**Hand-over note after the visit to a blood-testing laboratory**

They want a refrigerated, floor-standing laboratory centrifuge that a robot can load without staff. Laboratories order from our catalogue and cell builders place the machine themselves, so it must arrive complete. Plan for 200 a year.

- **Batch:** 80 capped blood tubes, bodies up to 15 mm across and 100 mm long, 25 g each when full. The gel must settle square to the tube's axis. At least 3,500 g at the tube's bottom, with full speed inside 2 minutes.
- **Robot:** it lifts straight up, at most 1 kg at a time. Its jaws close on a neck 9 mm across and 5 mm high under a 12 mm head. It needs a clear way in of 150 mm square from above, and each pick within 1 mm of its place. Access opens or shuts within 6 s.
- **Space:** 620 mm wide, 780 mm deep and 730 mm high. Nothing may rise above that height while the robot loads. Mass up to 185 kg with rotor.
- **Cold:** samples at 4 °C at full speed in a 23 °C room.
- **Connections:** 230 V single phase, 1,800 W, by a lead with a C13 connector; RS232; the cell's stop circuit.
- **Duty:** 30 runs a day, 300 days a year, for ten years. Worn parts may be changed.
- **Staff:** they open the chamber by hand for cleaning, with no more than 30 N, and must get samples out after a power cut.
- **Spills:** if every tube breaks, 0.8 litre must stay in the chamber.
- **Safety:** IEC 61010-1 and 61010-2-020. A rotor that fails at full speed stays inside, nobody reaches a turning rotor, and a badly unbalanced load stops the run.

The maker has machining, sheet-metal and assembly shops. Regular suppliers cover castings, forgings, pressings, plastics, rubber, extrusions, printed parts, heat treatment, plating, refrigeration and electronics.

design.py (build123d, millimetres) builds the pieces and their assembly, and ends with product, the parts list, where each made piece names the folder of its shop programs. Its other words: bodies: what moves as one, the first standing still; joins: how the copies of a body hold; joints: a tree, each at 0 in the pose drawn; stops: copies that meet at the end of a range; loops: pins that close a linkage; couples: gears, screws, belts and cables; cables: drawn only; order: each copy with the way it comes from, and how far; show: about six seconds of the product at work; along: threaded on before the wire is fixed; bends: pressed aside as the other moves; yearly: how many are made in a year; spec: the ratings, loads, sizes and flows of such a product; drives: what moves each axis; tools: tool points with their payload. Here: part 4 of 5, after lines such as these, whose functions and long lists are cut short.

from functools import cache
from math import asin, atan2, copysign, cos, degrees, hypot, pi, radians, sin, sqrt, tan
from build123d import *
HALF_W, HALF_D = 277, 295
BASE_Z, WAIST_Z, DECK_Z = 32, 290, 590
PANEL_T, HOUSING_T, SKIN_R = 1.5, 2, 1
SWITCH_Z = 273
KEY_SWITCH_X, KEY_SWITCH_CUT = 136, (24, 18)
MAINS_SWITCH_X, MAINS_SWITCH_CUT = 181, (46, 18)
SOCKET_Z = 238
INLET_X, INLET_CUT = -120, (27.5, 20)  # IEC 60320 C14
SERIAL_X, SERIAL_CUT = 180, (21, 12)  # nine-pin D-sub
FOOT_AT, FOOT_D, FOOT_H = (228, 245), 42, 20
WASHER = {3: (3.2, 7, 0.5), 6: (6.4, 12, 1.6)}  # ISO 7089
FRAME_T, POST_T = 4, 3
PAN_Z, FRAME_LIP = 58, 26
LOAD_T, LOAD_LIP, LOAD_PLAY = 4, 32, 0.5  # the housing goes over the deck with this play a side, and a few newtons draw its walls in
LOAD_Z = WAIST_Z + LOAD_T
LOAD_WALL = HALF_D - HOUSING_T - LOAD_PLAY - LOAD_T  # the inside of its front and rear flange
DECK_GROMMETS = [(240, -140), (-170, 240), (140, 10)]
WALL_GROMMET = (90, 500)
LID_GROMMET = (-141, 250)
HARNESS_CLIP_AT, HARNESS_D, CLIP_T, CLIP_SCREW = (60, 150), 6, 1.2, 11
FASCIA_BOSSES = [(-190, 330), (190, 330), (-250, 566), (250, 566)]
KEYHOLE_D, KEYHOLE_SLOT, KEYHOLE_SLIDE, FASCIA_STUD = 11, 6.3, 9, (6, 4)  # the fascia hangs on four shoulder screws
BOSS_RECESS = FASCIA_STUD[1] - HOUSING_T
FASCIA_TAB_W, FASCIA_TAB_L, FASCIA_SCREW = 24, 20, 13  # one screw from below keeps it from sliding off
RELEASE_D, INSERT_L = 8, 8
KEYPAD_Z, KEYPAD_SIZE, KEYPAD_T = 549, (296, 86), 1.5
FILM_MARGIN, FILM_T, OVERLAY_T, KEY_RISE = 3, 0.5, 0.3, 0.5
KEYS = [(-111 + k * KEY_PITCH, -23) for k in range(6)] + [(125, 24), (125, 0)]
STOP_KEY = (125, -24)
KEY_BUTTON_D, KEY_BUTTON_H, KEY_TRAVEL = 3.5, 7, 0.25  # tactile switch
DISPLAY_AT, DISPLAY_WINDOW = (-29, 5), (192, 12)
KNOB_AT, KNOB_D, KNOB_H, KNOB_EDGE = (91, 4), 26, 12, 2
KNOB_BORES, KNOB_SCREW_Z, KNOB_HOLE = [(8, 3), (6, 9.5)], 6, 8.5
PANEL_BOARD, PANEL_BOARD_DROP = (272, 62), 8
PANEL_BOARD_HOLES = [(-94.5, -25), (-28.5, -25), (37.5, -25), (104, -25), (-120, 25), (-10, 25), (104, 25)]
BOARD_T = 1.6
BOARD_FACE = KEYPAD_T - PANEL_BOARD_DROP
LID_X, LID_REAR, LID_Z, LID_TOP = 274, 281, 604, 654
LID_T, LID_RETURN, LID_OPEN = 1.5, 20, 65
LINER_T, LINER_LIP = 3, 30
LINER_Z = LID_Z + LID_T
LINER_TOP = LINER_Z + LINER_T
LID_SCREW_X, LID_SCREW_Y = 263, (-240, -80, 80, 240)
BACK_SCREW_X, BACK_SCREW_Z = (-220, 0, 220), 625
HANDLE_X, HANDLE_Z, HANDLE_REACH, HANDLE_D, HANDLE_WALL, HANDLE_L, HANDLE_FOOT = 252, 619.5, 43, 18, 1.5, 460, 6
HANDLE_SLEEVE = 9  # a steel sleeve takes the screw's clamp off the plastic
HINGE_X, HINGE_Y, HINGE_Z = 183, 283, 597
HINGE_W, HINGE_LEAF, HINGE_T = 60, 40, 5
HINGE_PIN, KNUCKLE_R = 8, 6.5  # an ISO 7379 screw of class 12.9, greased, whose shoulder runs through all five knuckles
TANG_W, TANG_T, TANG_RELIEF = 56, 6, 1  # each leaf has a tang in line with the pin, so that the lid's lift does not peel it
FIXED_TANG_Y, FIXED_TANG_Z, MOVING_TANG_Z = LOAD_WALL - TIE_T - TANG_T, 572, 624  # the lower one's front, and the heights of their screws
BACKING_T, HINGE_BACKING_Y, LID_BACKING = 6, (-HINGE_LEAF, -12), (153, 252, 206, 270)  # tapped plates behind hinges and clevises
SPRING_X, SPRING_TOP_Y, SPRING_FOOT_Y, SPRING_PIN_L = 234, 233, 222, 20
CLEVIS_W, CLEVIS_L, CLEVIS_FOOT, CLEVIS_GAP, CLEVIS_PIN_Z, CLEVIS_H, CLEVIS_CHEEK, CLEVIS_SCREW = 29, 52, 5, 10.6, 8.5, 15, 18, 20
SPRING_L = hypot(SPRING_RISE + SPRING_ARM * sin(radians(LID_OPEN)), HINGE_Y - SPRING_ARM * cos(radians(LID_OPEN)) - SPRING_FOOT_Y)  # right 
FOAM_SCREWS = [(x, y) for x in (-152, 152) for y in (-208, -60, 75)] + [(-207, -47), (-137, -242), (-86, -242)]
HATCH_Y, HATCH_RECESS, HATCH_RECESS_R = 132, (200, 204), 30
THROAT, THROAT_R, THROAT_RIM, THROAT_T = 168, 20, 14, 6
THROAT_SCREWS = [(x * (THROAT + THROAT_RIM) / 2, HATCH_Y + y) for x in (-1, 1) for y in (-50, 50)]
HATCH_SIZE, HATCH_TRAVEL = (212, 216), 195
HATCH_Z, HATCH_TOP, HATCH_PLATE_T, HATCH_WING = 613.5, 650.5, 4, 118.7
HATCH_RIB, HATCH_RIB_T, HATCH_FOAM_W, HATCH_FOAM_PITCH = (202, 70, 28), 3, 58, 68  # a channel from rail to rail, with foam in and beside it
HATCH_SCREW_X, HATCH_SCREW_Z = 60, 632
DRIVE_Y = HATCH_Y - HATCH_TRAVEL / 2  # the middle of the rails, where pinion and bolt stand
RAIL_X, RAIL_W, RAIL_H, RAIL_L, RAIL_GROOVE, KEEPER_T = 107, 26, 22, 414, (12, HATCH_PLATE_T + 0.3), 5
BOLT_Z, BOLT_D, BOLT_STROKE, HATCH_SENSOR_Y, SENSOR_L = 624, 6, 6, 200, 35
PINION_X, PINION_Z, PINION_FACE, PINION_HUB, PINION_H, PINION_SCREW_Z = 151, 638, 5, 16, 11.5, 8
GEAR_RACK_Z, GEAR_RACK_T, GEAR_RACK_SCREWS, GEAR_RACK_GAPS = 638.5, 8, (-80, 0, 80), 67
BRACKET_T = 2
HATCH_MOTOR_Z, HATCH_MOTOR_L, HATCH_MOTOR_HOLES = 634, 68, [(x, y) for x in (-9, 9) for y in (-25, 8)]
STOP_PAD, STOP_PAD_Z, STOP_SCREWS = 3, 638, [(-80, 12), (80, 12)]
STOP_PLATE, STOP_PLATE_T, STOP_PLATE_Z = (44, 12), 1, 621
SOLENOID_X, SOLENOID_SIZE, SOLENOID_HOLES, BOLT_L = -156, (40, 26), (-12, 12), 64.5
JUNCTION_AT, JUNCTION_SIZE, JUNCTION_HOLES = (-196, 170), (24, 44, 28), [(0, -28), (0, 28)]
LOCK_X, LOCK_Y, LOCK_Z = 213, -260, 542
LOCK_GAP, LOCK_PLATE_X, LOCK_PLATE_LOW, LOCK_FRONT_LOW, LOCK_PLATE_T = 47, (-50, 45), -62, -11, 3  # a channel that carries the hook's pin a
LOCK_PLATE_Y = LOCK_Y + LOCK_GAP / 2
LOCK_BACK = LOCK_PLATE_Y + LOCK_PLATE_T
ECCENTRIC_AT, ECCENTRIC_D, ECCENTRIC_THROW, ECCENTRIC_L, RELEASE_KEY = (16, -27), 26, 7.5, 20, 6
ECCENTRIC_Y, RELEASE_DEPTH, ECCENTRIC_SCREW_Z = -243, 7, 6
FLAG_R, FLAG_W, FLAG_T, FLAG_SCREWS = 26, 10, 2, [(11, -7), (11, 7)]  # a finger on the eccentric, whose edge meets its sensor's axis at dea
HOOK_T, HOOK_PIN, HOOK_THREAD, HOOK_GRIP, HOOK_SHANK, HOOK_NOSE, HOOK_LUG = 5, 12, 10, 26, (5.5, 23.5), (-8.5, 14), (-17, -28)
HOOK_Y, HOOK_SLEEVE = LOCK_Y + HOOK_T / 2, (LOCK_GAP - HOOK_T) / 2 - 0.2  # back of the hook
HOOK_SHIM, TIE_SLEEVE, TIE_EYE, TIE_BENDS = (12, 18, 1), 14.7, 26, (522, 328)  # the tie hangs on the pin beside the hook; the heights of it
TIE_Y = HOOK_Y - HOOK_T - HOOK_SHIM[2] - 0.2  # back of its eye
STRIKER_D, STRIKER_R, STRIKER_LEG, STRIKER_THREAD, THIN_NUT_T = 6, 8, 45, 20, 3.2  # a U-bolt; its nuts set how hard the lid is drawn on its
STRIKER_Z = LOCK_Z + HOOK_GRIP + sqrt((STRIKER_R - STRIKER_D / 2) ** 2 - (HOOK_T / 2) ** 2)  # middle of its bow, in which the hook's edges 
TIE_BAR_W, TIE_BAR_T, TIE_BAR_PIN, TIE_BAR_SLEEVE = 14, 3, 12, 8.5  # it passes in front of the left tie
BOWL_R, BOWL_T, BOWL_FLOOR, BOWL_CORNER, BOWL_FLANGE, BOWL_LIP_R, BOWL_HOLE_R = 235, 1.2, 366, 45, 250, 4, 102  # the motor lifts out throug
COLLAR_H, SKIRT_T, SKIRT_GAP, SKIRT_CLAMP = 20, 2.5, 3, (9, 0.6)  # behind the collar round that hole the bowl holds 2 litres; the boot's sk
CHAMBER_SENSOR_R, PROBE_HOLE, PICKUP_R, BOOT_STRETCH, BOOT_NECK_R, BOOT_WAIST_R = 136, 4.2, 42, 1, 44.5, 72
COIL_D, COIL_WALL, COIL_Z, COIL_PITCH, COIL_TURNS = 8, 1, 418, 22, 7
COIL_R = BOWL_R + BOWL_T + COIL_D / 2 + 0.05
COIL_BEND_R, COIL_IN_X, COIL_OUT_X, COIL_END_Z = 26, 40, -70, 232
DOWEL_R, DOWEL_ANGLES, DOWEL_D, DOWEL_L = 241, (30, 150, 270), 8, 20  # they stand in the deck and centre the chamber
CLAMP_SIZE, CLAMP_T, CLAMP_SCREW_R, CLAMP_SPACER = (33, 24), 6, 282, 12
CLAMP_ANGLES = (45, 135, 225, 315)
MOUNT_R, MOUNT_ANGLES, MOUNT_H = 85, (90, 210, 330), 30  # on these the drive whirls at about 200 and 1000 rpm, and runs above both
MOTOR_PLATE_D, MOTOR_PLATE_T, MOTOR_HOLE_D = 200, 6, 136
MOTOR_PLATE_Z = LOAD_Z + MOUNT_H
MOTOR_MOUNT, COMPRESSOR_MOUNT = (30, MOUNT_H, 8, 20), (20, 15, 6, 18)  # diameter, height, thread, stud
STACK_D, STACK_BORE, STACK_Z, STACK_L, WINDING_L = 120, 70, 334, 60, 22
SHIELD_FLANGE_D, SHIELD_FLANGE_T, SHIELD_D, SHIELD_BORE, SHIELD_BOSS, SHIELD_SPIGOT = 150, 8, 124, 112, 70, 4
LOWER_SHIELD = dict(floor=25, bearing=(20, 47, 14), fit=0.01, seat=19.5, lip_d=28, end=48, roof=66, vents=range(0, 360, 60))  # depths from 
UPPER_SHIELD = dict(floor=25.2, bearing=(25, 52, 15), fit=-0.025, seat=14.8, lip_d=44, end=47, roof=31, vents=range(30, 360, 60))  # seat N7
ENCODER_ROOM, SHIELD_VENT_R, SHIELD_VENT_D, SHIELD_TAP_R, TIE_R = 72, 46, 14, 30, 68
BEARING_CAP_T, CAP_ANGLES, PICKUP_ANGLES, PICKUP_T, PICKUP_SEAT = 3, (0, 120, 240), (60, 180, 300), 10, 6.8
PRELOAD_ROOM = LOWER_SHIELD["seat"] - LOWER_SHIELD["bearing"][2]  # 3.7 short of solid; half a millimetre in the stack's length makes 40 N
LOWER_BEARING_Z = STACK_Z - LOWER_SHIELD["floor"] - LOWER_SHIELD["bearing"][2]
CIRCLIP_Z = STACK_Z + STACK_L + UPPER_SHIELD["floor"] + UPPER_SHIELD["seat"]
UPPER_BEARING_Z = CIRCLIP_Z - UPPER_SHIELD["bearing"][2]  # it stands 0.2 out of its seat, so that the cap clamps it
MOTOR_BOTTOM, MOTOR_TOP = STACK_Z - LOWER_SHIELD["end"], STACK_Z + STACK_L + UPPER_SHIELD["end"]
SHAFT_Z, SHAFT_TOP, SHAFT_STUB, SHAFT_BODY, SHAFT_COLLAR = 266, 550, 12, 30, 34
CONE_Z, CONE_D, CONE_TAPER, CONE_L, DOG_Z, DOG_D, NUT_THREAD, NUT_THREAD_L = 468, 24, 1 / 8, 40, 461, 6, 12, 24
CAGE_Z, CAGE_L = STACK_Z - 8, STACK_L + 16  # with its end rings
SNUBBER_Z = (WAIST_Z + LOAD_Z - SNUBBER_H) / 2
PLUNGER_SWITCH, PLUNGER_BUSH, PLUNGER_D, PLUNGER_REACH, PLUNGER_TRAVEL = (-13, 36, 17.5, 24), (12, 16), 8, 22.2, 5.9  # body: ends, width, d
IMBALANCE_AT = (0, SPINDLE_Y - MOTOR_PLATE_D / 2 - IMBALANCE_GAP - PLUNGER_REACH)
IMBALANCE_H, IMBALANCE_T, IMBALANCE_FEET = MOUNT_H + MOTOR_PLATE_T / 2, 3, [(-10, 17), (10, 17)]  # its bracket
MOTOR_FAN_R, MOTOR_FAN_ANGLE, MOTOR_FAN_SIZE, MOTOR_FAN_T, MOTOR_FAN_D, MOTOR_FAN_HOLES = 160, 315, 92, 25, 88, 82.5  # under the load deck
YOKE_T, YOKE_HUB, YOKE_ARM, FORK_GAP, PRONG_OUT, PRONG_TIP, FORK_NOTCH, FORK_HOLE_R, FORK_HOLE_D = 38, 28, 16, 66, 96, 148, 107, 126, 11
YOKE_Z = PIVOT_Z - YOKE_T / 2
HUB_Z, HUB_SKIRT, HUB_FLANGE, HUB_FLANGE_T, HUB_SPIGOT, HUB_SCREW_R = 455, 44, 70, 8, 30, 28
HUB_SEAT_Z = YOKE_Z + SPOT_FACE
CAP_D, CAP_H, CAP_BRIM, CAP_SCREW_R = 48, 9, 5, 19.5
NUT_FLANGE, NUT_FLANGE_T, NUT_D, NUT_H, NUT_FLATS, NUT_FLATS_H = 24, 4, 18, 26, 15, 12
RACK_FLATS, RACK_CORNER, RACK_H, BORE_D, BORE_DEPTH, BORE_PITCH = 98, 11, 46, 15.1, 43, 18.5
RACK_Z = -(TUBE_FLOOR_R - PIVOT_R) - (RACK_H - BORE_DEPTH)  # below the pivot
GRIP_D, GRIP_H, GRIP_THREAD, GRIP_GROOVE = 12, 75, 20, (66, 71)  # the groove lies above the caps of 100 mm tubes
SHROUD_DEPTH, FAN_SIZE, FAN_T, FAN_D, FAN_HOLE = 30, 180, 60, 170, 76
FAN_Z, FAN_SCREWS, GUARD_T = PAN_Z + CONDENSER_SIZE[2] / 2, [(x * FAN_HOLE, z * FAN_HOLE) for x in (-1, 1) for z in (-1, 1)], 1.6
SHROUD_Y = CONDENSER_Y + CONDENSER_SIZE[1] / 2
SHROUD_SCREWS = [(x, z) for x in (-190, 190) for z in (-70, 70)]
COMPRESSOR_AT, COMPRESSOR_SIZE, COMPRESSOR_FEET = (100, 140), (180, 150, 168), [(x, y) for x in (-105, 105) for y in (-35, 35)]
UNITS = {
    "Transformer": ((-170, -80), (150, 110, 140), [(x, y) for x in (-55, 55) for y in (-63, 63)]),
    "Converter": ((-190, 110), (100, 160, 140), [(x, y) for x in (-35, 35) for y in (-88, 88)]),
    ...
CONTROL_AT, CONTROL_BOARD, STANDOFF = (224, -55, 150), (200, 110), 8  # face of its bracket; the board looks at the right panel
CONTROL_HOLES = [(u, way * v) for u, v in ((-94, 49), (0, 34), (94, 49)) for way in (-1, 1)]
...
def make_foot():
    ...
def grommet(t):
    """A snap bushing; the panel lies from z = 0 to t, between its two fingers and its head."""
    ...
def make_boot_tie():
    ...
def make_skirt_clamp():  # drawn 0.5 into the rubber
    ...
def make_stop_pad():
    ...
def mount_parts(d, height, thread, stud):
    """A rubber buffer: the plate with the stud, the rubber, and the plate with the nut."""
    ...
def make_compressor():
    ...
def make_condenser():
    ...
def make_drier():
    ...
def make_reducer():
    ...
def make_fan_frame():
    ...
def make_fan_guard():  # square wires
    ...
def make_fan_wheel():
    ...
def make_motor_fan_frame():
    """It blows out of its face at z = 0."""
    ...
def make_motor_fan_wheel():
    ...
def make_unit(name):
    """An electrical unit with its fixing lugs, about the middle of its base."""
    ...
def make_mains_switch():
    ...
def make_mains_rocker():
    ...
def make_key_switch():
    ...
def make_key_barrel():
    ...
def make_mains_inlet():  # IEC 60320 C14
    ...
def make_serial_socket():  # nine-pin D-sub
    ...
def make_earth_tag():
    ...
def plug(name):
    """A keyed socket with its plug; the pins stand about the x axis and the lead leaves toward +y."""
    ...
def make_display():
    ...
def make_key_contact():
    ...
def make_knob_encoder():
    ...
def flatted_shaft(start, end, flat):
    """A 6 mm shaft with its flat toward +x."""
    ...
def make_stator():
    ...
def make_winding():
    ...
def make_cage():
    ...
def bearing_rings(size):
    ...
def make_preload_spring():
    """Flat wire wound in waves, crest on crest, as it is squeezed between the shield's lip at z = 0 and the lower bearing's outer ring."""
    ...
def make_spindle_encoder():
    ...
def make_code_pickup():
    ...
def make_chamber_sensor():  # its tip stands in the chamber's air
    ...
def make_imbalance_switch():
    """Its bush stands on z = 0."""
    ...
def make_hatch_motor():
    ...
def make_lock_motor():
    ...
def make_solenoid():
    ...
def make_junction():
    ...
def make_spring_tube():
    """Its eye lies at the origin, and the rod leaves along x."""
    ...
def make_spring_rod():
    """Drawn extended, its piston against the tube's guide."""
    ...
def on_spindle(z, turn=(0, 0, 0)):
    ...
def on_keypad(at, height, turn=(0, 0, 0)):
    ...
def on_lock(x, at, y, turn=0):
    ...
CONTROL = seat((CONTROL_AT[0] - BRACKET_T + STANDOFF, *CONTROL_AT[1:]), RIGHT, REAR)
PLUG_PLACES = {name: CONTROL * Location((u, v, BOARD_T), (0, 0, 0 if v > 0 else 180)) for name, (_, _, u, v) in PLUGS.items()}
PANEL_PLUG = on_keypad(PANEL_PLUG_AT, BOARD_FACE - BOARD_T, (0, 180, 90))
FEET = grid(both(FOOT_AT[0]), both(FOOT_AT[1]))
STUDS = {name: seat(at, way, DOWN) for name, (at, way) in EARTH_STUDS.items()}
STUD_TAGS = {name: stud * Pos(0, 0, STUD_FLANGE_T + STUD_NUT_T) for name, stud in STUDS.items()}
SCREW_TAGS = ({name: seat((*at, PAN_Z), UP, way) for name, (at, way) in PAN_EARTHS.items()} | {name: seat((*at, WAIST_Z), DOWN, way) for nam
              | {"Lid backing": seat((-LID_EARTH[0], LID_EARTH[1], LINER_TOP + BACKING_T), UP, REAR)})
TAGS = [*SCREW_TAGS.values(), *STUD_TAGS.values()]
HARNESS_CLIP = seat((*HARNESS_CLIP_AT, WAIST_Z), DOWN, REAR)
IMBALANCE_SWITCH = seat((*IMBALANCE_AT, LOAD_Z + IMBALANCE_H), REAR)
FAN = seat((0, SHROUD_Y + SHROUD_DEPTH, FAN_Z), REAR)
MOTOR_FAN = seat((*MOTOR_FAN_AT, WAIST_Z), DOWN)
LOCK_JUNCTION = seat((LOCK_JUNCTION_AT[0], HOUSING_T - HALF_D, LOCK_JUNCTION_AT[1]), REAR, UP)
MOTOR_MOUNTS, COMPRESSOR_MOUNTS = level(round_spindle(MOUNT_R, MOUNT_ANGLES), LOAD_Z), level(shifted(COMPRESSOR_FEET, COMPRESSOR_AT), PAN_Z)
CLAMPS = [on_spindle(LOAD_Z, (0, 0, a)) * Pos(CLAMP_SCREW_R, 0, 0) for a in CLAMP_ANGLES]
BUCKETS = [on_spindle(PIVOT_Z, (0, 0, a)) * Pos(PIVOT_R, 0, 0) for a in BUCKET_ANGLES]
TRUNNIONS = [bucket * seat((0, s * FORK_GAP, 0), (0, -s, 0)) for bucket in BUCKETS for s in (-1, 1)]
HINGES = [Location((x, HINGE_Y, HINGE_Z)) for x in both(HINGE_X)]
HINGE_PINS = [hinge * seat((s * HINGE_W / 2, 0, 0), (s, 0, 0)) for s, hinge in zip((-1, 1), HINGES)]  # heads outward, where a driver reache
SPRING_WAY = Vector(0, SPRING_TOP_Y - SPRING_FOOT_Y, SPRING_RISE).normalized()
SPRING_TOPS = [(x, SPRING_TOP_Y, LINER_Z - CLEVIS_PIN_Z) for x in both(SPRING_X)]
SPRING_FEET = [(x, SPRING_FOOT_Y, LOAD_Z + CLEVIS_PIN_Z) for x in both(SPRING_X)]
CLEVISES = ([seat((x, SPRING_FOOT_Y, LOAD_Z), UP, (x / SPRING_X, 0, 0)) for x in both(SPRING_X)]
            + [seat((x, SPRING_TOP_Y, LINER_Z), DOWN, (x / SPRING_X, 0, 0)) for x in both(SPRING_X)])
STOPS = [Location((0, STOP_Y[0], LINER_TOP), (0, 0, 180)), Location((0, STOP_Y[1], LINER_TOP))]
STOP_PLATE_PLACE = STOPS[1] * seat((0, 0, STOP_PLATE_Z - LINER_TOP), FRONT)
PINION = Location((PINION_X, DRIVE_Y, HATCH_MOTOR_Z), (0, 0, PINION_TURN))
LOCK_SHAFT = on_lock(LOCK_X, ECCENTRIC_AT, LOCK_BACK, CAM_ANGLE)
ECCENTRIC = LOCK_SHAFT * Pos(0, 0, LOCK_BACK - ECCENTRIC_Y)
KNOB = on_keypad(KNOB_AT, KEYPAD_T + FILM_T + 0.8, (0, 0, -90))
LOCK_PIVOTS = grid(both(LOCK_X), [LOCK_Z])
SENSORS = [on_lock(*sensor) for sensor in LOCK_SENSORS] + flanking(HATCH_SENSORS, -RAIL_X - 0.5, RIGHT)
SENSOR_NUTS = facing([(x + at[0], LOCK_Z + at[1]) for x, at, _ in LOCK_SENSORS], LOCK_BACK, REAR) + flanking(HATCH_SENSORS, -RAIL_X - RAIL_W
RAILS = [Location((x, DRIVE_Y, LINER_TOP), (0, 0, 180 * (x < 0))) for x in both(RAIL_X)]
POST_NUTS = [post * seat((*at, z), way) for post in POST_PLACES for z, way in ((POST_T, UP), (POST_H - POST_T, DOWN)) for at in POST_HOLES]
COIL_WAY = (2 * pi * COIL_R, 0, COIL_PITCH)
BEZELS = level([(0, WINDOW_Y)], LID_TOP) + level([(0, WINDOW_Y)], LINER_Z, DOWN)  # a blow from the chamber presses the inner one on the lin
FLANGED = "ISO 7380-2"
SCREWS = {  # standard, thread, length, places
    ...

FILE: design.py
    "Unit screw": ("ISO7380", 4, 6, level(UNIT_SCREWS, PAN_Z + 2)),
    "Earth screw": ("ISO7380", 4, 6, [tag * Pos(0, 0, TAG_T + WASHER_T) for tag in SCREW_TAGS.values()]),
    "Clip screw": ("ISO7380", 4, 8, level([CLIP_SCREW_AT], WAIST_Z - 2 * CLIP_T, DOWN)),
    "Compressor screw": ("ISO4762", 6, 8, level(shifted(COMPRESSOR_FEET, COMPRESSOR_AT), PAN_Z + COMPRESSOR_MOUNT[1] + 2)),
    "Shroud screw": ("ISO7380", 4, 8, facing(shifted(SHROUD_SCREWS, (0, FAN_Z)), SHROUD_Y + PANEL_T, REAR)),
    "Fan screw": ("ISO7380", 4, 8, facing(shifted(FAN_SCREWS, (0, FAN_Z)), SHROUD_Y + SHROUD_DEPTH - PANEL_T)),
    "Fan guard screw": ("ISO7380", 4, 8, [FAN * Pos(*at, FAN_T + GUARD_T) for at in FAN_SCREWS]),
    "Motor fan screw": ("ISO7380", 4, 30, [MOTOR_FAN * Pos(*at, MOTOR_FAN_T) for at in MOTOR_FAN_SCREWS]),
    "Control board screw": ("ISO7380", 3, 6, [CONTROL * Pos(*at, BOARD_T) for at in CONTROL_HOLES]),
    "Panel board screw": ("ISO7380", 3, 6, [on_keypad(at, BOARD_FACE - BOARD_T, (180, 0, 0)) for at in PANEL_BOARD_HOLES]),
    "Mount screw": ("ISO4762", 8, 14, level(round_spindle(MOUNT_R, MOUNT_ANGLES), MOTOR_PLATE_Z + MOTOR_PLATE_T)),
    "Tie screw": ("ISO4762", 6, 75, level(round_spindle(TIE_R, CLAMP_ANGLES), STACK_Z + STACK_L + SHIELD_FLANGE_T - SHIELD_SPIGOT)),
    "Encoder screw": ("ISO7380", 3, 8, level(round_spindle(SHIELD_TAP_R, (90, 270)), MOTOR_BOTTOM - 2, DOWN)),
    "Bearing cap screw": ("ISO4762", 3, 10, level(round_spindle(SHIELD_TAP_R, CAP_ANGLES), UPPER_BEARING_Z - BEARING_CAP_T, DOWN)),
    "Pickup screw": ("ISO4762", 3, 12, level(round_spindle(SHIELD_TAP_R, PICKUP_ANGLES), MOTOR_TOP + PICKUP_SEAT)),
    "Imbalance bracket screw": ("ISO7380", 3, 8, level(shifted(IMBALANCE_FEET, IMBALANCE_AT), WAIST_Z - WASHER[3][2], DOWN)),
    "Clamp screw": ("ISO4762", 8, 30, [clamp * Pos(0, 0, CLAMP_SPACER + CLAMP_T) for clamp in CLAMPS]),
    "Hub screw": ("ISO4762", 5, 16, level(round_spindle(HUB_SCREW_R, CLAMP_ANGLES), HUB_SEAT_Z - HUB_FLANGE_T, DOWN)),
    "Cap screw": ("ISO4762", 3, 10, level(round_spindle(CAP_SCREW_R, CLAMP_ANGLES), YOKE_Z + YOKE_T + CAP_BRIM)),
    "Deck clevis screw": ("ISO7380", 5, 10, level(clevis_screws(SPRING_FOOT_Y), WAIST_Z, DOWN)),
    "Lid clevis screw": ("ISO7380", 5, 16, level(clevis_screws(SPRING_TOP_Y), LINER_TOP + BACKING_T)),
    "Deck hinge screw": ("ISO10642", 6, 16, level(HINGE_SCREWS, DECK_Z + HINGE_T)),
    "Lid hinge screw": ("ISO10642", 6, 16, level(HINGE_SCREWS, LID_Z - HINGE_T, DOWN)),
    "Deck tie screw": ("ISO7380", 8, 12, facing(LOCK_TIE_SCREWS, -HALF_D) + facing(HINGE_TIE_SCREWS, HALF_D, REAR)),
    "Fixed tang screw": ("ISO7380", 8, 12, facing(FIXED_TANG_SCREWS, FIXED_TANG_Y)),
    "Moving tang screw": ("ISO7380", 8, 16, facing(MOVING_TANG_SCREWS, LID_REAR + TANG_T, REAR)),
    "Fascia screw": ("ISO7380", 4, 8, [FASCIA_FLOOR * seat((0, -FASCIA_SCREW, 0), DOWN)]),
    "Junction screw": ("ISO7380", 3, 5, [LOCK_JUNCTION * Pos(*at, 2) for at in JUNCTION_HOLES]),
    "Lock screw": ("ISO7380", 5, 6, level(LOCK_SCREWS, DECK_Z)),
    "Lock motor screw": ("ISO7380", 3, 6, [on_lock(LOCK_X, at, LOCK_PLATE_Y) for at in LOCK_MOTOR_HOLES]),
    "Flag screw": ("ISO7380", 3, 6, [ECCENTRIC * seat((*at, -FLAG_T), DOWN) for at in FLAG_SCREWS]),
    "Eccentric set screw": ("ISO4026", 4, 12, [ECCENTRIC * seat((14.5, 0, ECCENTRIC_SCREW_Z), RIGHT)]),
    "Knob set screw": ("ISO4026", 3, 8, [KNOB * seat((10.5, 0, KNOB_SCREW_Z), RIGHT)]),
    "Pinion set screw": ("ISO4026", 3, 5, [PINION * seat((7.5, 0, PINION_Z - HATCH_MOTOR_Z + PINION_SCREW_Z), RIGHT)]),
    "Handle screw": ("ISO7380", 6, 16, facing(grid(both(HANDLE_X), [HANDLE_Z]), -HALF_D - HANDLE_FOOT - WASHER[6][2])),
    "Shell screw": ("ISO7380", 3, 5, level(grid(both(LID_SCREW_X), LID_SCREW_Y), LID_Z, DOWN)),
    "Back screw": ("ISO7380", 3, 5, facing(grid(BACK_SCREW_X, [BACK_SCREW_Z]), LID_REAR, REAR)),
    "Hatch frame screw": ("ISO7380", 4, 8, level(THROAT_SCREWS, LINER_TOP)),
    "Rail screw": ("ISO7380", 6, 30, level(RAIL_SCREWS, LINER_Z, DOWN)),
    "Foam screw": ("ISO7380", 4, 10, level(FOAM_SCREWS, LINER_Z, DOWN)),
    "Stop plate screw": ("ISO7380", 3, 4, [STOP_PLATE_PLACE * Pos(0, 0, STOP_PLATE_T)]),
    "Liner screw": ("ISO7380", 3, 5, level(LINER_FEET, LINER_TOP + BRACKET_T)),
    "Hatch screw": ("ISO7380", 3, 5, [place for way in (FRONT, REAR) for place in facing(grid(both(HATCH_SCREW_X), [HATCH_SCREW_Z]), HATCH_Y + way[1] * HATCH_SIZE[1] / 2, way)]),
    "Gear rack screw": ("ISO7380", 4, 12, flanking(grid([HATCH_Y + y for y in GEAR_RACK_SCREWS], [GEAR_RACK_Z + GEAR_RACK_T / 2]), HATCH_SIZE[0] / 2 - LID_T, LEFT)),
    "Hatch motor screw": ("ISO7380", 3, 6, level(shifted(HATCH_MOTOR_HOLES, (PINION_X, DRIVE_Y)), HATCH_MOTOR_Z + BRACKET_T)),
    "Solenoid screw": ("ISO7380", 3, 8, level(shifted(grid(SOLENOID_HOLES, [0]), (SOLENOID_X, DRIVE_Y)), LINER_Z, DOWN)),
}
PIVOTS = {  # shoulder screws: diameter, length, places
    "Hinge pin": (HINGE_PIN, HINGE_W, HINGE_PINS),
    "Spring pin": (8, SPRING_PIN_L, [clevis * seat((SPRING_PIN_L - CLEVIS_GAP / 2, 0, CLEVIS_PIN_Z), RIGHT) for clevis in CLEVISES]),
    "Hook pin": (HOOK_PIN, LOCK_GAP + LOCK_PLATE_T, [on_lock(x, (0, 0), LOCK_PLATE_Y - LOCK_GAP - LOCK_PLATE_T) for x in both(LOCK_X)]),
    "Fascia stud": (*FASCIA_STUD, facing(FASCIA_BOSSES, HOUSING_T - HALF_D, REAR)),
    "Tie bar pin": (6, TIE_BAR_PIN, [on_lock(x, LUG_AT, HOOK_Y - HOOK_T - TIE_BAR_PIN) for x in both(LOCK_X)]),
}
NUTS = {  # nylon-insert nuts: thread, length of thread that they run down, places
    "Compressor nut": (6, 14, level(shifted(COMPRESSOR_FEET, COMPRESSOR_AT), PAN_Z - FRAME_T, DOWN)),
    "Motor nut": (8, 16, level(round_spindle(MOUNT_R, MOUNT_ANGLES), WAIST_Z, DOWN)),
    "Hook nut": (HOOK_THREAD, 13, facing(LOCK_PIVOTS, LOCK_BACK, REAR)),
    "Striker nut": (6, 10, level(STRIKER_LEGS, LINER_TOP)),
    "Hinge nut": (*SHOULDER_SCREW[HINGE_PIN][2:], [pin * seat((0, 0, -HINGE_W), DOWN) for pin in HINGE_PINS]),  # it seats on the shoulder's end
}


def copies(piece, places):
    return [place * piece for place in places]


def screws(name):
    if name in PIVOTS:
        return copies(shoulder_screw(*PIVOTS[name][:2]), PIVOTS[name][2])
    if name in NUTS:
        return copies(lock_nut(NUTS[name][0]), NUTS[name][2])
    standard, d, length, places = SCREWS[name]
    return copies({"ISO7380": button_screw, FLANGED: flanged_screw, "ISO4762": cap_screw, "ISO10642": countersunk_screw, "ISO4026": set_screw}[standard](d, length), places)


def board_plug(name):
    return PLUG_PLACES[name] * plug(name)


def unit(name):
    return Location((*UNITS[name][0], PAN_Z)) * make_unit(name)


if __name__ == "__main__":
    motor_mount, compressor_mount = mount_parts(*MOTOR_MOUNT), mount_parts(*COMPRESSOR_MOUNT)
    lower_bearing, upper_bearing = bearing_rings(LOWER_SHIELD), bearing_rings(UPPER_SHIELD)
    assembly = Compound(children=[
        Location() * make_base_pan(),  # Base pan-1
        *copies(make_foot(), level(FEET, 0)),  # Foot
        *copies(hexagon_nut(10, 16, 8.4), level(FEET, PAN_Z - FRAME_T, DOWN) + level(FEET, PAN_Z)),  # Foot nut
        *copies(make_post(), POST_PLACES),  # Post
        *copies(clinch_nut(6), POST_NUTS),  # Post nut
        Location() * make_top_frame(),  # Top frame-1
        Location() * make_load_deck(),  # Load deck-1
        *copies(rod(DOWEL_D, DOWEL_L), level(round_spindle(DOWEL_R, DOWEL_ANGLES), WAIST_Z)),  # Chamber dowel
        *copies(grommet(LOAD_T), level(DECK_GROMMETS, WAIST_Z)),  # Deck grommet
        *copies(clinch_nut(8), level(round_spindle(CLAMP_SCREW_R, CLAMP_ANGLES), WAIST_Z, DOWN)),  # Clamp nut
        Location((0, -HALF_D, 0)) * make_front_grille(),  # Front grille-1
        Location((0, HALF_D - PANEL_T, 0)) * make_rear_panel(),  # Rear panel-1
        Location((HALF_W, 0, 0)) * make_right_panel(),  # Right panel-1

        Location((-HALF_W, 0, 0)) * make_left_panel(),  # Left panel-1
        seat((MAINS_SWITCH_X, -HALF_D, SWITCH_Z), FRONT) * make_mains_switch(),  # Mains switch-1
        seat((MAINS_SWITCH_X, -HALF_D, SWITCH_Z), FRONT) * make_mains_rocker(),  # Mains rocker-1
        seat((KEY_SWITCH_X, -HALF_D, SWITCH_Z), FRONT) * make_key_switch(),  # Key switch-1
        seat((KEY_SWITCH_X, -HALF_D, SWITCH_Z), FRONT) * make_key_barrel(),  # Key barrel-1
        seat((INLET_X, HALF_D, SOCKET_Z), REAR, LEFT) * make_mains_inlet(),  # Mains inlet-1
        seat((SERIAL_X, HALF_D, SOCKET_Z), REAR, LEFT) * make_serial_socket(),  # Serial socket-1
        *copies(make_earth_stud(), STUDS.values()),  # Earth stud
        *copies(make_earth_tag(), TAGS),  # Earth tag
        *copies(make_lock_washer(), [tag * Pos(0, 0, TAG_T) for tag in TAGS]),  # Earth washer
        *copies(hexagon_nut(4, 7, STUD_NUT_T), [tag * Pos(0, 0, z) for z in (-STUD_NUT_T, TAG_T + WASHER_T) for tag in STUD_TAGS.values()]),  # Earth nut
        HARNESS_CLIP * make_harness_clip(),  # Harness clip-1
        unit("Transformer"),  # Transformer-1
        unit("Converter"),  # Converter-1
        unit("Brake resistor"),  # Brake resistor-1
        unit("Power supply"),  # Power supply-1
        unit("Mains filter"),  # Mains filter-1
        unit("Cooling relay"),  # Cooling relay-1
        unit("Terminal block"),  # Terminal block-1
        Location((*CONTROL_AT[:2], PAN_Z)) * make_board_bracket(),  # Board bracket-1
        CONTROL * make_control_board(),  # Control board-1
        *copies(ring(3, 4.2, STANDOFF), [CONTROL * Pos(*at, -STANDOFF) for at in CONTROL_HOLES]),  # Control standoff
        board_plug("lid"),  # Lid plug-1
        board_plug("motor fan"),  # Motor fan plug-1
        board_plug("rotor code"),  # Rotor code plug-1
        board_plug("imbalance"),  # Imbalance plug-1
        board_plug("chamber"),  # Chamber plug-1
        board_plug("lock"),  # Lock plug-1
        board_plug("serial"),  # Serial plug-1
        board_plug("converter"),  # Converter plug-1
        board_plug("relay"),  # Relay plug-1
        board_plug("supply"),  # Supply plug-1
        board_plug("key switch"),  # Key switch plug-1
        *copies(plug("panel"), [PLUG_PLACES["panel"], PANEL_PLUG]),  # Panel plug
        Location() * make_compressor(),  # Compressor-1
        *copies(compressor_mount[0], COMPRESSOR_MOUNTS),  # Compressor mount stud
        *copies(compressor_mount[1], COMPRESSOR_MOUNTS),  # Compressor mount rubber
        *copies(compressor_mount[2], COMPRESSOR_MOUNTS),  # Compressor mount nut
        Location() * make_condenser(),  # Condenser-1
        Location((0, SHROUD_Y, FAN_Z)) * make_fan_shroud(),  # Fan shroud-1
        FAN * make_fan_frame(),  # Fan frame-1
        FAN * make_fan_wheel(),  # Fan wheel-1
        FAN * Pos(0, 0, FAN_T) * make_fan_guard(),  # Fan guard-1
        MOTOR_FAN * make_motor_fan_frame(),  # Motor fan frame-1
        MOTOR_FAN * make_motor_fan_wheel(),  # Motor fan wheel-1
        Location((*CONDENSER_OUT[:2], CONDENSER_OUT[2] - PIPE_PLUG)) * make_drier(),  # Drier-1
        Location() * make_discharge_pipe(),  # Discharge pipe-1
        Location() * make_suction_pipe(),  # Suction pipe-1
        Location() * make_suction_lagging(),  # Suction lagging-1
        Location() * make_capillary(),  # Capillary-1
        Location((COIL_IN_X, TAIL_Y, COIL_END_Z)) * make_reducer(),  # Reducing socket-1
        *copies(make_inlet_lagging(), [Location((COIL_IN_X, TAIL_Y, WAIST_Z), (0, 0, a)) for a in both(90)]),  # Inlet lagging
        on_spindle(0) * make_bowl(),  # Bowl-1
        on_spindle(BOWL_FLOOR) * make_bowl_collar(),  # Bowl collar-1
        on_spindle(0) * make_lower_coil(),  # Lower coil-1
        on_spindle(0) * make_upper_coil(),  # Upper coil-1
        on_spindle(COIL_Z + COIL_PITCH * COIL_TURNS / 2) * seat((0, -COIL_R, 0), COIL_WAY) * ring(4.6, 5.8, 12, -6),  # Coil nipple-1
        on_spindle(0) * make_foam_jacket(),  # Foam jacket-1
        on_spindle(BOWL_FLOOR - BOWL_T) * Pos(CHAMBER_SENSOR_R, 0, 0) * make_chamber_sensor(),  # Chamber sensor-1
        on_spindle(LOAD_Z) * make_guard_ring(),  # Guard ring-1
        *copies(ring(8.4, 16, CLAMP_SPACER), CLAMPS),  # Clamp spacer
        *copies(make_ring_clamp(), [clamp * Pos(0, 0, CLAMP_SPACER) for clamp in CLAMPS]),  # Ring clamp
        on_spindle(DECK_Z) * make_rim_seal(),  # Rim seal-1
        on_spindle(0) * make_motor_boot(),  # Motor boot-1
        on_spindle(MOTOR_TOP + 5) * make_boot_tie(),  # Boot tie-1
        on_spindle(BOWL_FLOOR + (SKIRT_GAP + COLLAR_H) / 2, (0, 0, 180)) * make_skirt_clamp(),  # Skirt clamp-1
        *copies(motor_mount[0], MOTOR_MOUNTS),  # Motor mount stud
        *copies(motor_mount[1], MOTOR_MOUNTS),  # Motor mount rubber
        *copies(motor_mount[2], MOTOR_MOUNTS),  # Motor mount nut
        on_spindle(MOTOR_PLATE_Z) * make_motor_plate(),  # Motor plate-1
        on_spindle(STACK_Z, (180, 0, 0)) * make_lower_shield(),  # Lower shield-1
        on_spindle(SNUBBER_Z) * make_snubber(),  # Snubber-1
        on_spindle(STACK_Z + STACK_L) * make_upper_shield(),  # Upper shield-1
        on_spindle(STACK_Z) * make_stator(),  # Stator-1
        *copies(make_winding(), [on_spindle(STACK_Z, (180, 0, 0)), on_spindle(STACK_Z + STACK_L)]),  # Stator winding
        on_spindle(CAGE_Z) * make_cage(),  # Motor cage-1
        on_spindle(0) * make_shaft(),  # Shaft-1
        on_spindle(LOWER_BEARING_Z) * lower_bearing[0],  # Lower bearing inner ring-1
        on_spindle(LOWER_BEARING_Z) * lower_bearing[1],  # Lower bearing outer ring-1
        on_spindle(UPPER_BEARING_Z) * upper_bearing[0],  # Upper bearing inner ring-1
        on_spindle(UPPER_BEARING_Z) * upper_bearing[1],  # Upper bearing outer ring-1
        on_spindle(UPPER_BEARING_Z - BEARING_CAP_T) * make_bearing_cap(),  # Bearing cap-1
        on_spindle(CIRCLIP_Z) * make_circlip(),  # Circlip-1
        on_spindle(LOWER_BEARING_Z - PRELOAD_ROOM) * make_preload_spring(),  # Preload spring-1
        on_spindle(MOTOR_BOTTOM) * make_spindle_encoder(),  # Spindle encoder-1
        on_spindle(SHAFT_Z) * ring(SHAFT_STUB, 18, 19),  # Encoder hub-1
        on_spindle(MOTOR_TOP) * make_code_pickup(),  # Code pickup-1
        on_spindle(DOG_Z) * seat((-18, 0, 0), RIGHT) * rod(DOG_D, 36),  # Cross pin-1
        Location((*IMBALANCE_AT, LOAD_Z)) * make_imbalance_bracket(),  # Imbalance bracket-1
        IMBALANCE_SWITCH * make_imbalance_switch(),  # Imbalance switch-1
        IMBALANCE_SWITCH * rod(PLUNGER_D, PLUNGER_REACH),  # Imbalance plunger-1
        IMBALANCE_SWITCH * Pos(0, 0, IMBALANCE_T) * hexagon_nut(PLUNGER_BUSH[0], 16, 2.4),  # Imbalance nut-1
        *copies(ring(*WASHER[3]), level(shifted(IMBALANCE_FEET, IMBALANCE_AT), WAIST_Z, DOWN)),  # Imbalance washer
        on_spindle(YOKE_Z) * make_yoke(),  # Yoke-1
        on_spindle(0) * make_rotor_hub(),  # Rotor hub-1
        on_spindle(HUB_Z) * ring(HUB_SKIRT, 70, 8),  # Code ring-1
        on_spindle(YOKE_Z + YOKE_T) * make_rotor_nut(),  # Rotor nut-1
        on_spindle(YOKE_Z + YOKE_T) * make_rotor_cap(),  # Rotor cap-1
        *copies(make_trunnion_pin(), TRUNNIONS),  # Trunnion pin
        *copies(make_bucket(), BUCKETS),  # Bucket
        *copies(make_rack(), [bucket * Pos(0, 0, RACK_Z) for bucket in BUCKETS]),  # Tube rack
        *copies(make_grip_post(), [bucket * Pos(0, 0, RACK_Z + RACK_H) for bucket in BUCKETS]),  # Grip post
        Location() * make_housing(),  # Housing-1
        *copies(make_hinge_backing(), level(grid(both(HINGE_X), [HINGE_Y]), DECK_Z - HOUSING_T - BACKING_T)),  # Hinge backing
        *copies(grommet(HOUSING_T), level([LID_GROMMET], DECK_Z - HOUSING_T) + facing([WALL_GROMMET], HOUSING_T - HALF_D)),  # Housing grommet
        Location((0, -HALF_D, 0)) * make_fascia(),  # Fascia-1
        *copies(ring(5, 6, INSERT_L, -INSERT_L), facing(FASCIA_BOSSES, -HALF_D - BOSS_RECESS, REAR)),  # Fascia insert
        on_keypad((0, 0), 0) * make_keypad_plate(),  # Keypad plate-1
        on_keypad((0, 0), KEYPAD_T) * make_keypad_film(),  # Keypad film-1
        on_keypad((0, 0), KEYPAD_T + FILM_T) * make_keypad_overlay(),  # Keypad overlay-1
        *copies(make_key(), [on_keypad(at, 0) for at in KEYS]),  # Key cap
        on_keypad(STOP_KEY, 0) * make_key(),  # Stop key cap-1
        *copies(ring(3, 4.2, PANEL_BOARD_DROP), [on_keypad(at, KEYPAD_T, (180, 0, 0)) for at in PANEL_BOARD_HOLES]),  # Panel standoff
        on_keypad((0, 0), BOARD_FACE - BOARD_T) * make_panel_board(),  # Panel board-1
        *copies(make_key_contact(), [on_keypad(at, BOARD_FACE) for at in KEYS + [STOP_KEY]]),  # Key contact
        *copies(rod(KEY_BUTTON_D, KEY_BUTTON_H - 2.7, 2.7), [on_keypad(at, BOARD_FACE) for at in KEYS + [STOP_KEY]]),  # Key button
        on_keypad(DISPLAY_AT, BOARD_FACE) * make_display(),  # Display-1
        on_keypad(KNOB_AT, BOARD_FACE) * make_knob_encoder(),  # Knob encoder-1
        on_keypad(KNOB_AT, BOARD_FACE, (0, 0, -90)) * flatted_shaft(4, 18.5, 6.5),  # Knob encoder shaft-1
        KNOB * make_knob(),  # Knob-1
        *copies(make_lock_plate(), [Location((x, LOCK_PLATE_Y, LOCK_Z)) for x in both(LOCK_X)]),  # Lock plate
        *copies(ring(HOOK_PIN + 0.2, 16, HOOK_SLEEVE), facing(LOCK_PIVOTS, LOCK_PLATE_Y)),  # Hook sleeve
        *copies(make_hook(), [on_lock(x, (0, 0), HOOK_Y, HOOK_TURN) for x in both(LOCK_X)]),  # Hook
        *copies(ring(*HOOK_SHIM), facing(LOCK_PIVOTS, TIE_Y, REAR)),  # Hook shim
        *copies(make_lock_tie(), level(grid(both(LOCK_X), [0]), 0)),  # Lock tie
        *copies(ring(HOOK_PIN + 0.2, 16, TIE_SLEEVE), facing(LOCK_PIVOTS, LOCK_PLATE_Y - LOCK_GAP, REAR)),  # Tie sleeve
        *copies(ring(6.2, 9, TIE_BAR_SLEEVE), facing(shifted(LOCK_PIVOTS, LUG_AT), HOOK_Y - HOOK_T)),  # Tie bar sleeve
        on_lock(0, LUG_AT, HOOK_Y - HOOK_T - TIE_BAR_SLEEVE - 0.2) * make_tie_bar(),  # Tie bar-1
        *copies(hexagon_nut(5, 8, 2.7), facing(shifted(LOCK_PIVOTS, LUG_AT), HOOK_Y, REAR)),  # Tie bar nut
        on_lock(LOCK_X, ECCENTRIC_AT, LOCK_BACK) * make_lock_motor(),  # Lock motor-1
        LOCK_SHAFT * flatted_shaft(-6, 21, 12),  # Lock motor shaft-1
        ECCENTRIC * make_eccentric(),  # Eccentric-1
        ECCENTRIC * make_lock_flag(),  # Lock flag-1
        *copies(rod(8, SENSOR_L, -SENSOR_L), SENSORS),  # Position sensor
        *copies(hexagon_nut(8, 13, 4), SENSOR_NUTS),  # Sensor nut
        *copies(make_fixed_leaf(), HINGES),  # Fixed leaf
        *copies(make_moving_leaf(), HINGES),  # Moving leaf
        *copies(make_hinge_tie(), level(grid(both(HINGE_X), [LOAD_WALL]), 0)),  # Hinge tie
        *copies(make_clevis(), CLEVISES),  # Clevis
        *copies(make_spring_tube(), [seat(at, RIGHT, -SPRING_WAY) for at in SPRING_TOPS]),  # Gas spring tube
        *copies(make_spring_rod(), [seat(at, RIGHT, -SPRING_WAY) * Pos(-SPRING_L, 0, 0) for at in SPRING_FEET]),  # Gas spring rod
        Location() * make_lid_shell(),  # Lid shell-1
        Location((0, 0, LID_Z)) * make_lid_sill(),  # Lid sill-1
        Location() * make_lid_back(),  # Lid back-1
        Location() * make_lid_liner(),  # Lid liner-1
        *copies(make_lid_backing(), [Location((0, 0, LINER_TOP + BACKING_T), (0, 180, 0)), Location((0, 0, LINER_TOP))]),  # Lid backing
        *copies(clinch_nut(6), facing(grid(both(HANDLE_X), [HANDLE_Z]), LID_T + LINER_T - HALF_D, REAR)),  # Clinch nut
        *copies(clinch_nut(8), facing(MOVING_TANG_SCREWS, LID_REAR - LID_T - LINER_T)),  # Tang nut
        Location((*LID_GROMMET, LINER_Z)) * grommet(LINER_T),  # Liner grommet-1
        *copies(make_handle_block(), [Location((x, -HALF_D, HANDLE_Z), (0, 180 * (x < 0), 0)) for x in both(HANDLE_X)]),  # Handle block
        Location((0, -HALF_D - HANDLE_REACH, HANDLE_Z)) * make_handle_tube(),  # Handle tube-1
        *copies(ring(WASHER[6][0], HANDLE_SLEEVE, HANDLE_FOOT), facing(grid(both(HANDLE_X), [HANDLE_Z]), -HALF_D)),  # Handle sleeve
        *copies(ring(*WASHER[6]), facing(grid(both(HANDLE_X), [HANDLE_Z]), -HALF_D - HANDLE_FOOT)),  # Handle washer
        *copies(make_window_bezel(), BEZELS),  # Window bezel
        *copies(make_window_pane(), [bezel * Pos(0, 0, -1) for bezel in BEZELS]),  # Window pane
        *copies(make_striker(), [Location((x, LOCK_Y, STRIKER_Z)) for x in both(LOCK_X)]),  # Striker
        *copies(hexagon_nut(STRIKER_D, 10, THIN_NUT_T), level(STRIKER_LEGS, LINER_Z, DOWN)),  # Striker thin nut
        Location((0, 0, LINER_TOP)) * make_lid_foam(),  # Lid foam-1
        *copies(make_foam_retainer(), level(FOAM_SCREWS, LINER_TOP)),  # Foam retainer
        Location((0, 0, LINER_TOP)) * make_track_foam(),  # Track foam-1
        Location((0, HATCH_Y, LINER_Z - THROAT_T)) * make_hatch_frame(),  # Hatch frame-1
        Location((0, HATCH_Y, LINER_TOP)) * make_hatch_seal(),  # Hatch seal-1
        *copies(make_hatch_rail(), RAILS),  # Hatch rail
        *copies(make_rail_keeper(), [rail * Pos(0, 0, RAIL_H) for rail in RAILS]),  # Rail keeper
        *copies(make_hatch_stop(), STOPS),  # Hatch stop
        *copies(make_stop_pad(), [stop * seat((0, 0, STOP_PAD_Z - LINER_TOP), REAR) for stop in STOPS]),  # Stop pad
        STOP_PLATE_PLACE * make_stop_plate(),  # Stop plate-1
        Location((0, HATCH_Y, HATCH_Z)) * make_hatch_plate(),  # Hatch plate-1
        Location((0, HATCH_Y, HATCH_Z + HATCH_PLATE_T)) * make_hatch_rib(),  # Hatch rib-1
        *copies(make_hatch_foam(), level([(0, HATCH_Y + k * HATCH_FOAM_PITCH) for k in (-1, 0, 1)], HATCH_Z + HATCH_PLATE_T)),  # Hatch foam
        Location((0, HATCH_Y, HATCH_Z)) * make_hatch_cover(),  # Hatch cover-1
        Location((HATCH_SIZE[0] / 2, HATCH_Y, GEAR_RACK_Z)) * make_gear_rack(),  # Gear rack-1
        Location((PINION_X, DRIVE_Y, LINER_TOP)) * make_hatch_motor_bracket(),  # Hatch motor bracket-1
        Location((PINION_X, DRIVE_Y, HATCH_MOTOR_Z)) * make_hatch_motor(),  # Hatch motor-1
        PINION * flatted_shaft(-12, 14, 11),  # Hatch motor shaft-1
        PINION * Pos(0, 0, PINION_Z - HATCH_MOTOR_Z) * make_pinion(),  # Pinion-1
        Location((SOLENOID_X, DRIVE_Y, LINER_TOP)) * make_solenoid(),  # Solenoid-1
        seat((SOLENOID_X - 10, DRIVE_Y, BOLT_Z), RIGHT) * rod(BOLT_D, BOLT_L),  # Hatch bolt-1
        *copies(make_junction(), [Location((*JUNCTION_AT, LINER_TOP)), LOCK_JUNCTION]),  # Junction box
        *screws("Panel screw"),  # Panel screw
        *screws("Waist screw"),  # Waist screw
        *screws("Pan screw"),  # Pan screw
        *screws("Deck screw"),  # Deck screw
        *screws("Unit screw"),  # Unit screw
        *screws("Earth screw"),  # Earth screw
        *screws("Clip screw"),  # Clip screw
        *screws("Compressor screw"),  # Compressor screw
        *screws("Shroud screw"),  # Shroud screw
        *screws("Fan screw"),  # Fan screw
        *screws("Fan guard screw"),  # Fan guard screw
        *screws("Motor fan screw"),  # Motor fan screw
        *screws("Control board screw"),  # Control board screw
        *screws("Panel board screw"),  # Panel board screw
        *screws("Mount screw"),  # Mount screw
        *screws("Tie screw"),  # Tie screw
        *screws("Encoder screw"),  # Encoder screw
        *screws("Bearing cap screw"),  # Bearing cap screw
        *screws("Pickup screw"),  # Pickup screw
        *screws("Imbalance bracket screw"),  # Imbalance bracket screw
        *screws("Clamp screw"),  # Clamp screw
        *screws("Hub screw"),  # Hub screw
        *screws("Cap screw"),  # Cap screw
        *screws("Deck clevis screw"),  # Deck clevis screw
        *screws("Lid clevis screw"),  # Lid clevis screw
        *screws("Deck hinge screw"),  # Deck hinge screw
        *screws("Lid hinge screw"),  # Lid hinge screw

        *screws("Deck tie screw"),  # Deck tie screw
        *screws("Fixed tang screw"),  # Fixed tang screw
        *screws("Moving tang screw"),  # Moving tang screw
        *screws("Flag screw"),  # Flag screw
        *screws("Lock screw"),  # Lock screw
        *screws("Lock motor screw"),  # Lock motor screw
        *screws("Eccentric set screw"),  # Eccentric set screw
        *screws("Knob set screw"),  # Knob set screw
        *screws("Pinion set screw"),  # Pinion set screw
        *screws("Fascia screw"),  # Fascia screw
        *screws("Junction screw"),  # Junction screw
        *screws("Handle screw"),  # Handle screw
        *screws("Shell screw"),  # Shell screw
        *screws("Back screw"),  # Back screw
        *screws("Hatch frame screw"),  # Hatch frame screw
        *screws("Rail screw"),  # Rail screw
        *screws("Foam screw"),  # Foam screw
        *screws("Stop plate screw"),  # Stop plate screw
        *screws("Liner screw"),  # Liner screw
        *screws("Hatch screw"),  # Hatch screw
        *screws("Gear rack screw"),  # Gear rack screw
        *screws("Hatch motor screw"),  # Hatch motor screw
        *screws("Solenoid screw"),  # Solenoid screw
        *screws("Hinge pin"),  # Hinge pin
        *screws("Spring pin"),  # Spring pin
        *screws("Hook pin"),  # Hook pin
        *screws("Fascia stud"),  # Fascia stud
        *screws("Tie bar pin"),  # Tie bar pin
        *screws("Compressor nut"),  # Compressor nut
        *screws("Motor nut"),  # Motor nut
        *screws("Hook nut"),  # Hook nut
        *screws("Striker nut"),  # Striker nut
        *screws("Hinge nut"),  # Hinge nut
    ])


# ---------------------------------------------------------------- product
def names(piece, count, first=1):
    return [f"{piece}-{k}" for k in range(first, count + 1)]


def screw_places(name):
    return (SCREWS | PIVOTS | NUTS)[name][-1]


def screw_names(*kinds):
    return [copy for name in kinds for copy in names(name, len(screw_places(name)))]


def way_of(place):
    return [round(v, 4) for v in place.z_axis.direction]


def put(what, way=UP, travel=60, **more):
    return {"put": [what] if isinstance(what, str) else what, "from": list(way), "travel": travel, **more}


def screwed(name, only=None, room=4):
    """One step for each direction in which these screws go in."""
    length, by_way = (SCREWS | PIVOTS | NUTS)[name][-2] + 12 * (name in PIVOTS) + room, {}
    for k, place in enumerate(screw_places(name), 1):
        if only is None or k in only:
            by_way.setdefault(tuple(way_of(place)), []).append(f"{name}-{k}")
    return [put(group, way, length) for way, group in by_way.items()]


def earthed(*ends):
    """Tag, lock washer and screw at these ends of the earth wires."""
    numbers, way = [list(SCREW_TAGS).index(end) + 1 for end in ends], way_of(SCREW_TAGS[ends[0]])
    return [put([f"{part}-{k}" for k in numbers], way, 12) for part in ("Earth tag", "Earth washer", "Earth screw")]


def studded(cover):
    k, way = list(STUDS).index(cover) + 1, way_of(STUDS[cover])
    stack = (("stud", 0), ("nut", 0), ("tag", len(SCREW_TAGS)), ("washer", len(SCREW_TAGS)), ("nut", len(STUDS)))
    return [put(f"Earth {part}-{before + k}", way, 14) for part, before in stack]


def sensed(numbers, way):
    return [put([f"{part}-{k}" for k in numbers], way, 40) for part in ("Position sensor", "Sensor nut")]


def pivoted(k):
    """Tie, shim, sleeves, pin and nut of a hook."""
    return [put(f"Lock tie-{k}", DOWN, 70), put([f"{part}-{k}" for part in ("Hook sleeve", "Hook shim", "Tie sleeve")], RIGHT if k == 1 else LEFT, 70), *screwed("Hook pin", [k]), *screwed("Hook nut", [k])]


def aside(name, first, *steps):
    return {"group": name, "steps": [{"put": [first] if isinstance(first, str) else first}, *steps]}


def made(name, material, finish, **more):
    return {name: {"folder": name.lower().replace(" ", "_"), "material": material, "finish": finish, **more}}


def bought(name, what, material, finish, grams, **more):
    return {name: {"bought": what, "material": material, "finish": finish, "grams": grams, **more}}


def thread(male, d, start, end, pitch=None):
    return {"male": male, "d": d, "pitch": pitch or {3: 0.5, 4: 0.7, 5: 0.8, 6: 1, 8: 1.25, 10: 1.5, 12: 1.75}[d], "from": list(start), "to": list(end)}


def tapped(d, places, z0, z1):
    return [thread(False, d, (*at, z0), (*at, z1)) for at in places]


def mount_pieces(name, size, grams, rubber=""):
    d, height, screw, stud = size
    what = f"rubber buffer mount {d} x {height} M{screw}, stud {stud} mm and tapped hole{rubber}"
    return (bought(f"{name} stud", what, "zinc steel", "zinc steel", grams[0], threads=[thread(True, screw, (0, 0, 0), (0, 0, -stud))])
            | bought(f"{name} rubber", what, "rubber NR", "black rubber", grams[1])
            | bought(f"{name} nut", what, "zinc steel", "zinc steel", grams[2], threads=tapped(screw, [(0, 0)], height, height - screw - 1)))


def mounts(name, count):
    return [put([f"{name} {part}-{k}" for part in ("stud", "rubber", "nut")], UP, 30) for k in range(1, count + 1)]


WHITE, ZINC, TEAL, STAINLESS, BLACK, FOAM = "#f1f1f3 paint", "zinc steel", "#0092a8 plastic", "stainless steel", "black plastic", "#303234 rubber"
DC01, S235, S355, SS304, AL6061, POM = "steel DC01", "mild steel S235", "structural steel S355", "stainless steel 304", "aluminium 6061-T6", "acetal (POM)"
SPINDLE_MOTOR = "frameless induction motor, 2 poles, 3 x 230 V, 4.8 A, 1.1 kW, 2.3 N m to 4500 rpm, 6200 rpm at most, with thermal switch"
HATCH_MOTOR = "self-locking worm geared DC motor, 24 V, 30 rpm, 0.5 N m; stalled 0.65 A and 0.9 N m"
LOCK_MOTOR = "spur geared DC motor d 37, 24 V, 35 rpm, 0.7 N m; stalled 1 A and 1.4 N m"
SOLENOID = "sealed pull solenoid bolt 24 V 6 W, IP65, 8 N, stroke 6 mm, with return spring and a switch that reports the bolt thrown"
GAS_SPRING = "gas spring 8/18 with flat eyes, stroke 120, 342 long, 400 N, damped at the end of its stroke"  # the pair lifts 45 N m shut and 21 N m open; the lid weighs 51 and 17
ENCODER = "hollow-shaft incremental encoder 5 V, 1024 lines with index, bore 12"
KNOB_ENCODER = "rotary encoder EC11, 20 detents, 6 mm flatted shaft"
TACT_SWITCH = "tactile switch 6 x 6 x 7, surface mount, 1.6 N"
AXIAL_FAN = "axial fan with external-rotor motor, 180 x 60, 230 V 30 W, 2700 rpm"
MOTOR_FAN_NAME = "axial fan with brushless motor, 92 x 25, 24 V 2.9 W, 2800 rpm, 87 m3/h, ball bearings"
CONVERTER = ("frequency converter 230 V 1.5 kW, 7 A, with brake chopper, encoder input and position control; safety card with safe stop 1, "
             "safe maximum speed, safe operating stop and a standstill output")
IMBALANCE_SWITCH_NAME = "precision snap switch 250 V 15 A with panel-mount plunger, bush M12 x 1, 3 N, pre-travel 0.4, over-travel 5.5"
MAINS_SWITCH = "rocker switch with thermal circuit breaker, 2 poles, 250 V 10 A, snap-in"
KEY_SWITCH = "key switch 24 V 1 A, 3 positions, snap-in"

PIECES = (
    made("Base pan", S235, ZINC) | made("Post", S235, ZINC) | made("Top frame", S235, ZINC) | made("Load deck", S235, ZINC)
    | made("Front grille", DC01, WHITE) | made("Rear panel", DC01, WHITE) | made("Right panel", DC01, WHITE) | made("Left panel", DC01, WHITE)
    | made("Housing", DC01, WHITE) | made("Fascia", "ABS V0", TEAL) | made("Keypad plate", "aluminium 5052-H32", "#dfe3e6 paint")
    | made("Keypad film", "PET", "#22b8d8 plastic") | made("Keypad overlay", "PET", "clear", flexible=True)
    | made("Key cap", "ABS", "#8eeef4 plastic") | made("Stop key cap", "ABS", "#e01820 plastic", folder="key_cap")
    | made("Knob", POM, TEAL) | made("Panel board", "FR4", "green") | made("Control board", "FR4", "green") | made("Board bracket", DC01, ZINC)
    | made("Fan shroud", DC01, ZINC) | made("Discharge pipe", "copper", "copper") | made("Suction pipe", "copper", "copper") | made("Capillary", "copper", "copper")
    | made("Bowl", SS304, STAINLESS) | made("Lower coil", "copper", "copper") | made("Upper coil", "copper", "copper") | made("Foam jacket", "foam", "#d8c890 plastic")
    | made("Guard ring", S355, "grey paint") | made("Ring clamp", S235, ZINC)
    | made("Rim seal", "silicone", "#c9cbcd rubber") | made("Motor boot", "rubber EPDM", "black rubber")
    | made("Motor plate", S235, ZINC) | made("Lower shield", "cast iron", "blackened steel") | made("Upper shield", AL6061, "aluminium") | made("Bearing cap", S235, ZINC)
    | made("Imbalance bracket", DC01, ZINC)
    | made("Shaft", "stainless steel 420", STAINLESS, threads=[thread(True, NUT_THREAD, (0, 0, SHAFT_TOP), (0, 0, SHAFT_TOP - NUT_THREAD_L))])
    | made("Rotor nut", "stainless steel 303", STAINLESS, threads=tapped(NUT_THREAD, [(0, 0)], 0, NUT_H))
    | made("Yoke", "alloy steel 42CrMo4", "nickel") | made("Rotor hub", "stainless steel 303", STAINLESS) | made("Rotor cap", AL6061, "#3aa8b0 anodised aluminium")
    | made("Trunnion pin", "stainless steel 420", STAINLESS) | made("Bucket", "aluminium 7075-T6", "black anodised aluminium")
    | made("Tube rack", POM, "#b9babc plastic", threads=tapped(8, [(0, 0)], RACK_H, RACK_H - GRIP_THREAD - 2))
    | made("Grip post", AL6061, "black anodised aluminium", threads=[thread(True, 8, (0, 0, -3), (0, 0, -GRIP_THREAD))])
    | made("Lock plate", S235, ZINC) | made("Hook", "alloy steel 42CrMo4", "blackened steel") | made("Tie bar", S235, ZINC) | made("Eccentric", "brass C360", "brass")
    | made("Striker", SS304, STAINLESS, threads=[thread(True, STRIKER_D, (0, y, STRIKER_LEG), (0, y, STRIKER_LEG - STRIKER_THREAD)) for y in both(STRIKER_R)])
    | made("Fixed leaf", S355, "nickel") | made("Moving leaf", S355, "nickel") | made("Clevis", S235, "nickel")
    | made("Lid shell", DC01, WHITE) | made("Lid sill", DC01, WHITE) | made("Lid back", DC01, WHITE) | made("Lid liner", SS304, STAINLESS)
    | made("Handle block", POM, "#252527 plastic") | made("Handle tube", SS304, STAINLESS)
    | made("Window bezel", AL6061, "black anodised aluminium") | made("Window pane", "PC", "clear")
    | made("Hatch frame", "aluminium 5052-H32", WHITE) | made("Hatch seal", "rubber EPDM", "black rubber") | made("Hatch rail", POM, BLACK) | made("Hatch stop", DC01, WHITE)
    | made("Hatch plate", SS304, STAINLESS) | made("Hatch cover", DC01, WHITE) | made("Gear rack", POM, "white plastic") | made("Pinion", "brass C360", "brass")
    | made("Hatch motor bracket", DC01, ZINC) | made("Lid backing", S235, ZINC) | made("Hinge backing", S235, ZINC) | made("Rail keeper", SS304, STAINLESS)
    | made("Stop plate", SS304, STAINLESS) | made("Lid foam", "foam", FOAM) | made("Track foam", "foam", FOAM) | made("Hatch foam", "foam", FOAM)
    | made("Lock tie", S355, ZINC) | made("Hinge tie", S355, ZINC) | made("Lock flag", S235, ZINC) | made("Hatch rib", SS304, STAINLESS)
    | made("Bowl collar", SS304, STAINLESS) | made("Snubber", "rubber NR", "black rubber")
    | bought("Foot", "levelling foot M10 x 50, base 42, 150 kg", "zinc steel", "#55585c plastic", 70, threads=[thread(True, 10, (0, 0, FOOT_H), (0, 0, 72))])
    | bought("Deck grommet", "nylon snap bushing for a 20 mm hole, bore 16, 4 mm panel", "PA6", BLACK, 1.3)
    | bought("Housing grommet", "nylon snap bushing for a 20 mm hole, bore 16, 2 mm panel", "PA6", BLACK, 1.1)
    | bought("Liner grommet", "nylon snap bushing for a 20 mm hole, bore 16, 3 mm panel", "PA6", BLACK, 1.2)
    | bought("Mains switch", MAINS_SWITCH, "PA6", BLACK, 35) | bought("Mains rocker", MAINS_SWITCH, "PA6", "#9a9c9e plastic", 3)
    | bought("Key switch", KEY_SWITCH, "PA6", BLACK, 20) | bought("Key barrel", KEY_SWITCH, "zinc", "chrome", 12)
    | bought("Mains inlet", "IEC 60320 C14 inlet 250 V 10 A, snap-in", "PA6", BLACK, 10)
    | bought("Serial socket", "D-sub 9 socket for RS232, snap-in", "PA6", "nickel", 8)
    | bought("Earth tag", "ring terminal M4, 1.5 mm2", "copper", "tin", 1) | bought("Earth washer", "spring lock washer M4, DIN 127 B, 4.1 x 7.6 x 0.9", "zinc steel", ZINC, 0.2)
    | bought("Earth stud", "weld stud M4 x 12, ISO 13918 PT, steel 4.8, copper plated", S235, "copper", 1.1, threads=[thread(True, 4, (0, 0, STUD_FLANGE_T), (0, 0, STUD_L))])
    | bought("Harness clip", "nylon P-clip 6 mm, 10 wide, M4, black", "PA6", BLACK, 0.65, flexible=True)
    | bought("Transformer", "mains autotransformer 200 to 240 V / 230 V, 1800 VA", S235, "dark grey paint", 12000)
    | bought("Converter", CONVERTER, "aluminium", "#4a4e54 plastic", 1700)
    | bought("Brake resistor", "brake resistor 100 ohm 300 W with thermal switch", "aluminium", "aluminium", 300)
    | bought("Power supply", "enclosed power supply 230 V to 24 V, 108 W", "aluminium", "aluminium", 340)
    | bought("Mains filter", "mains filter 250 V 10 A", "steel", "tin", 250)
    | bought("Cooling relay", "solid state relay 230 V 25 A, input 3 to 32 V", "PA6", BLACK, 100)
    | bought("Terminal block", "terminal block 6 x 4 mm2, 400 V 24 A", "PA6", "grey plastic", 70)
    | bought("Compressor", "hermetic compressor R290, 230 V, 420 W input, 800 W cooling, with starter and thermal protector", S235, "black paint", 11000)
    | bought("Condenser", "finned tube condenser 400 x 190 x 50", "aluminium", "aluminium", 3200,
             threads=[thread(False, 4, (x, SHROUD_Y, FAN_Z + z), (x, SHROUD_Y - 10, FAN_Z + z)) for x, z in SHROUD_SCREWS])
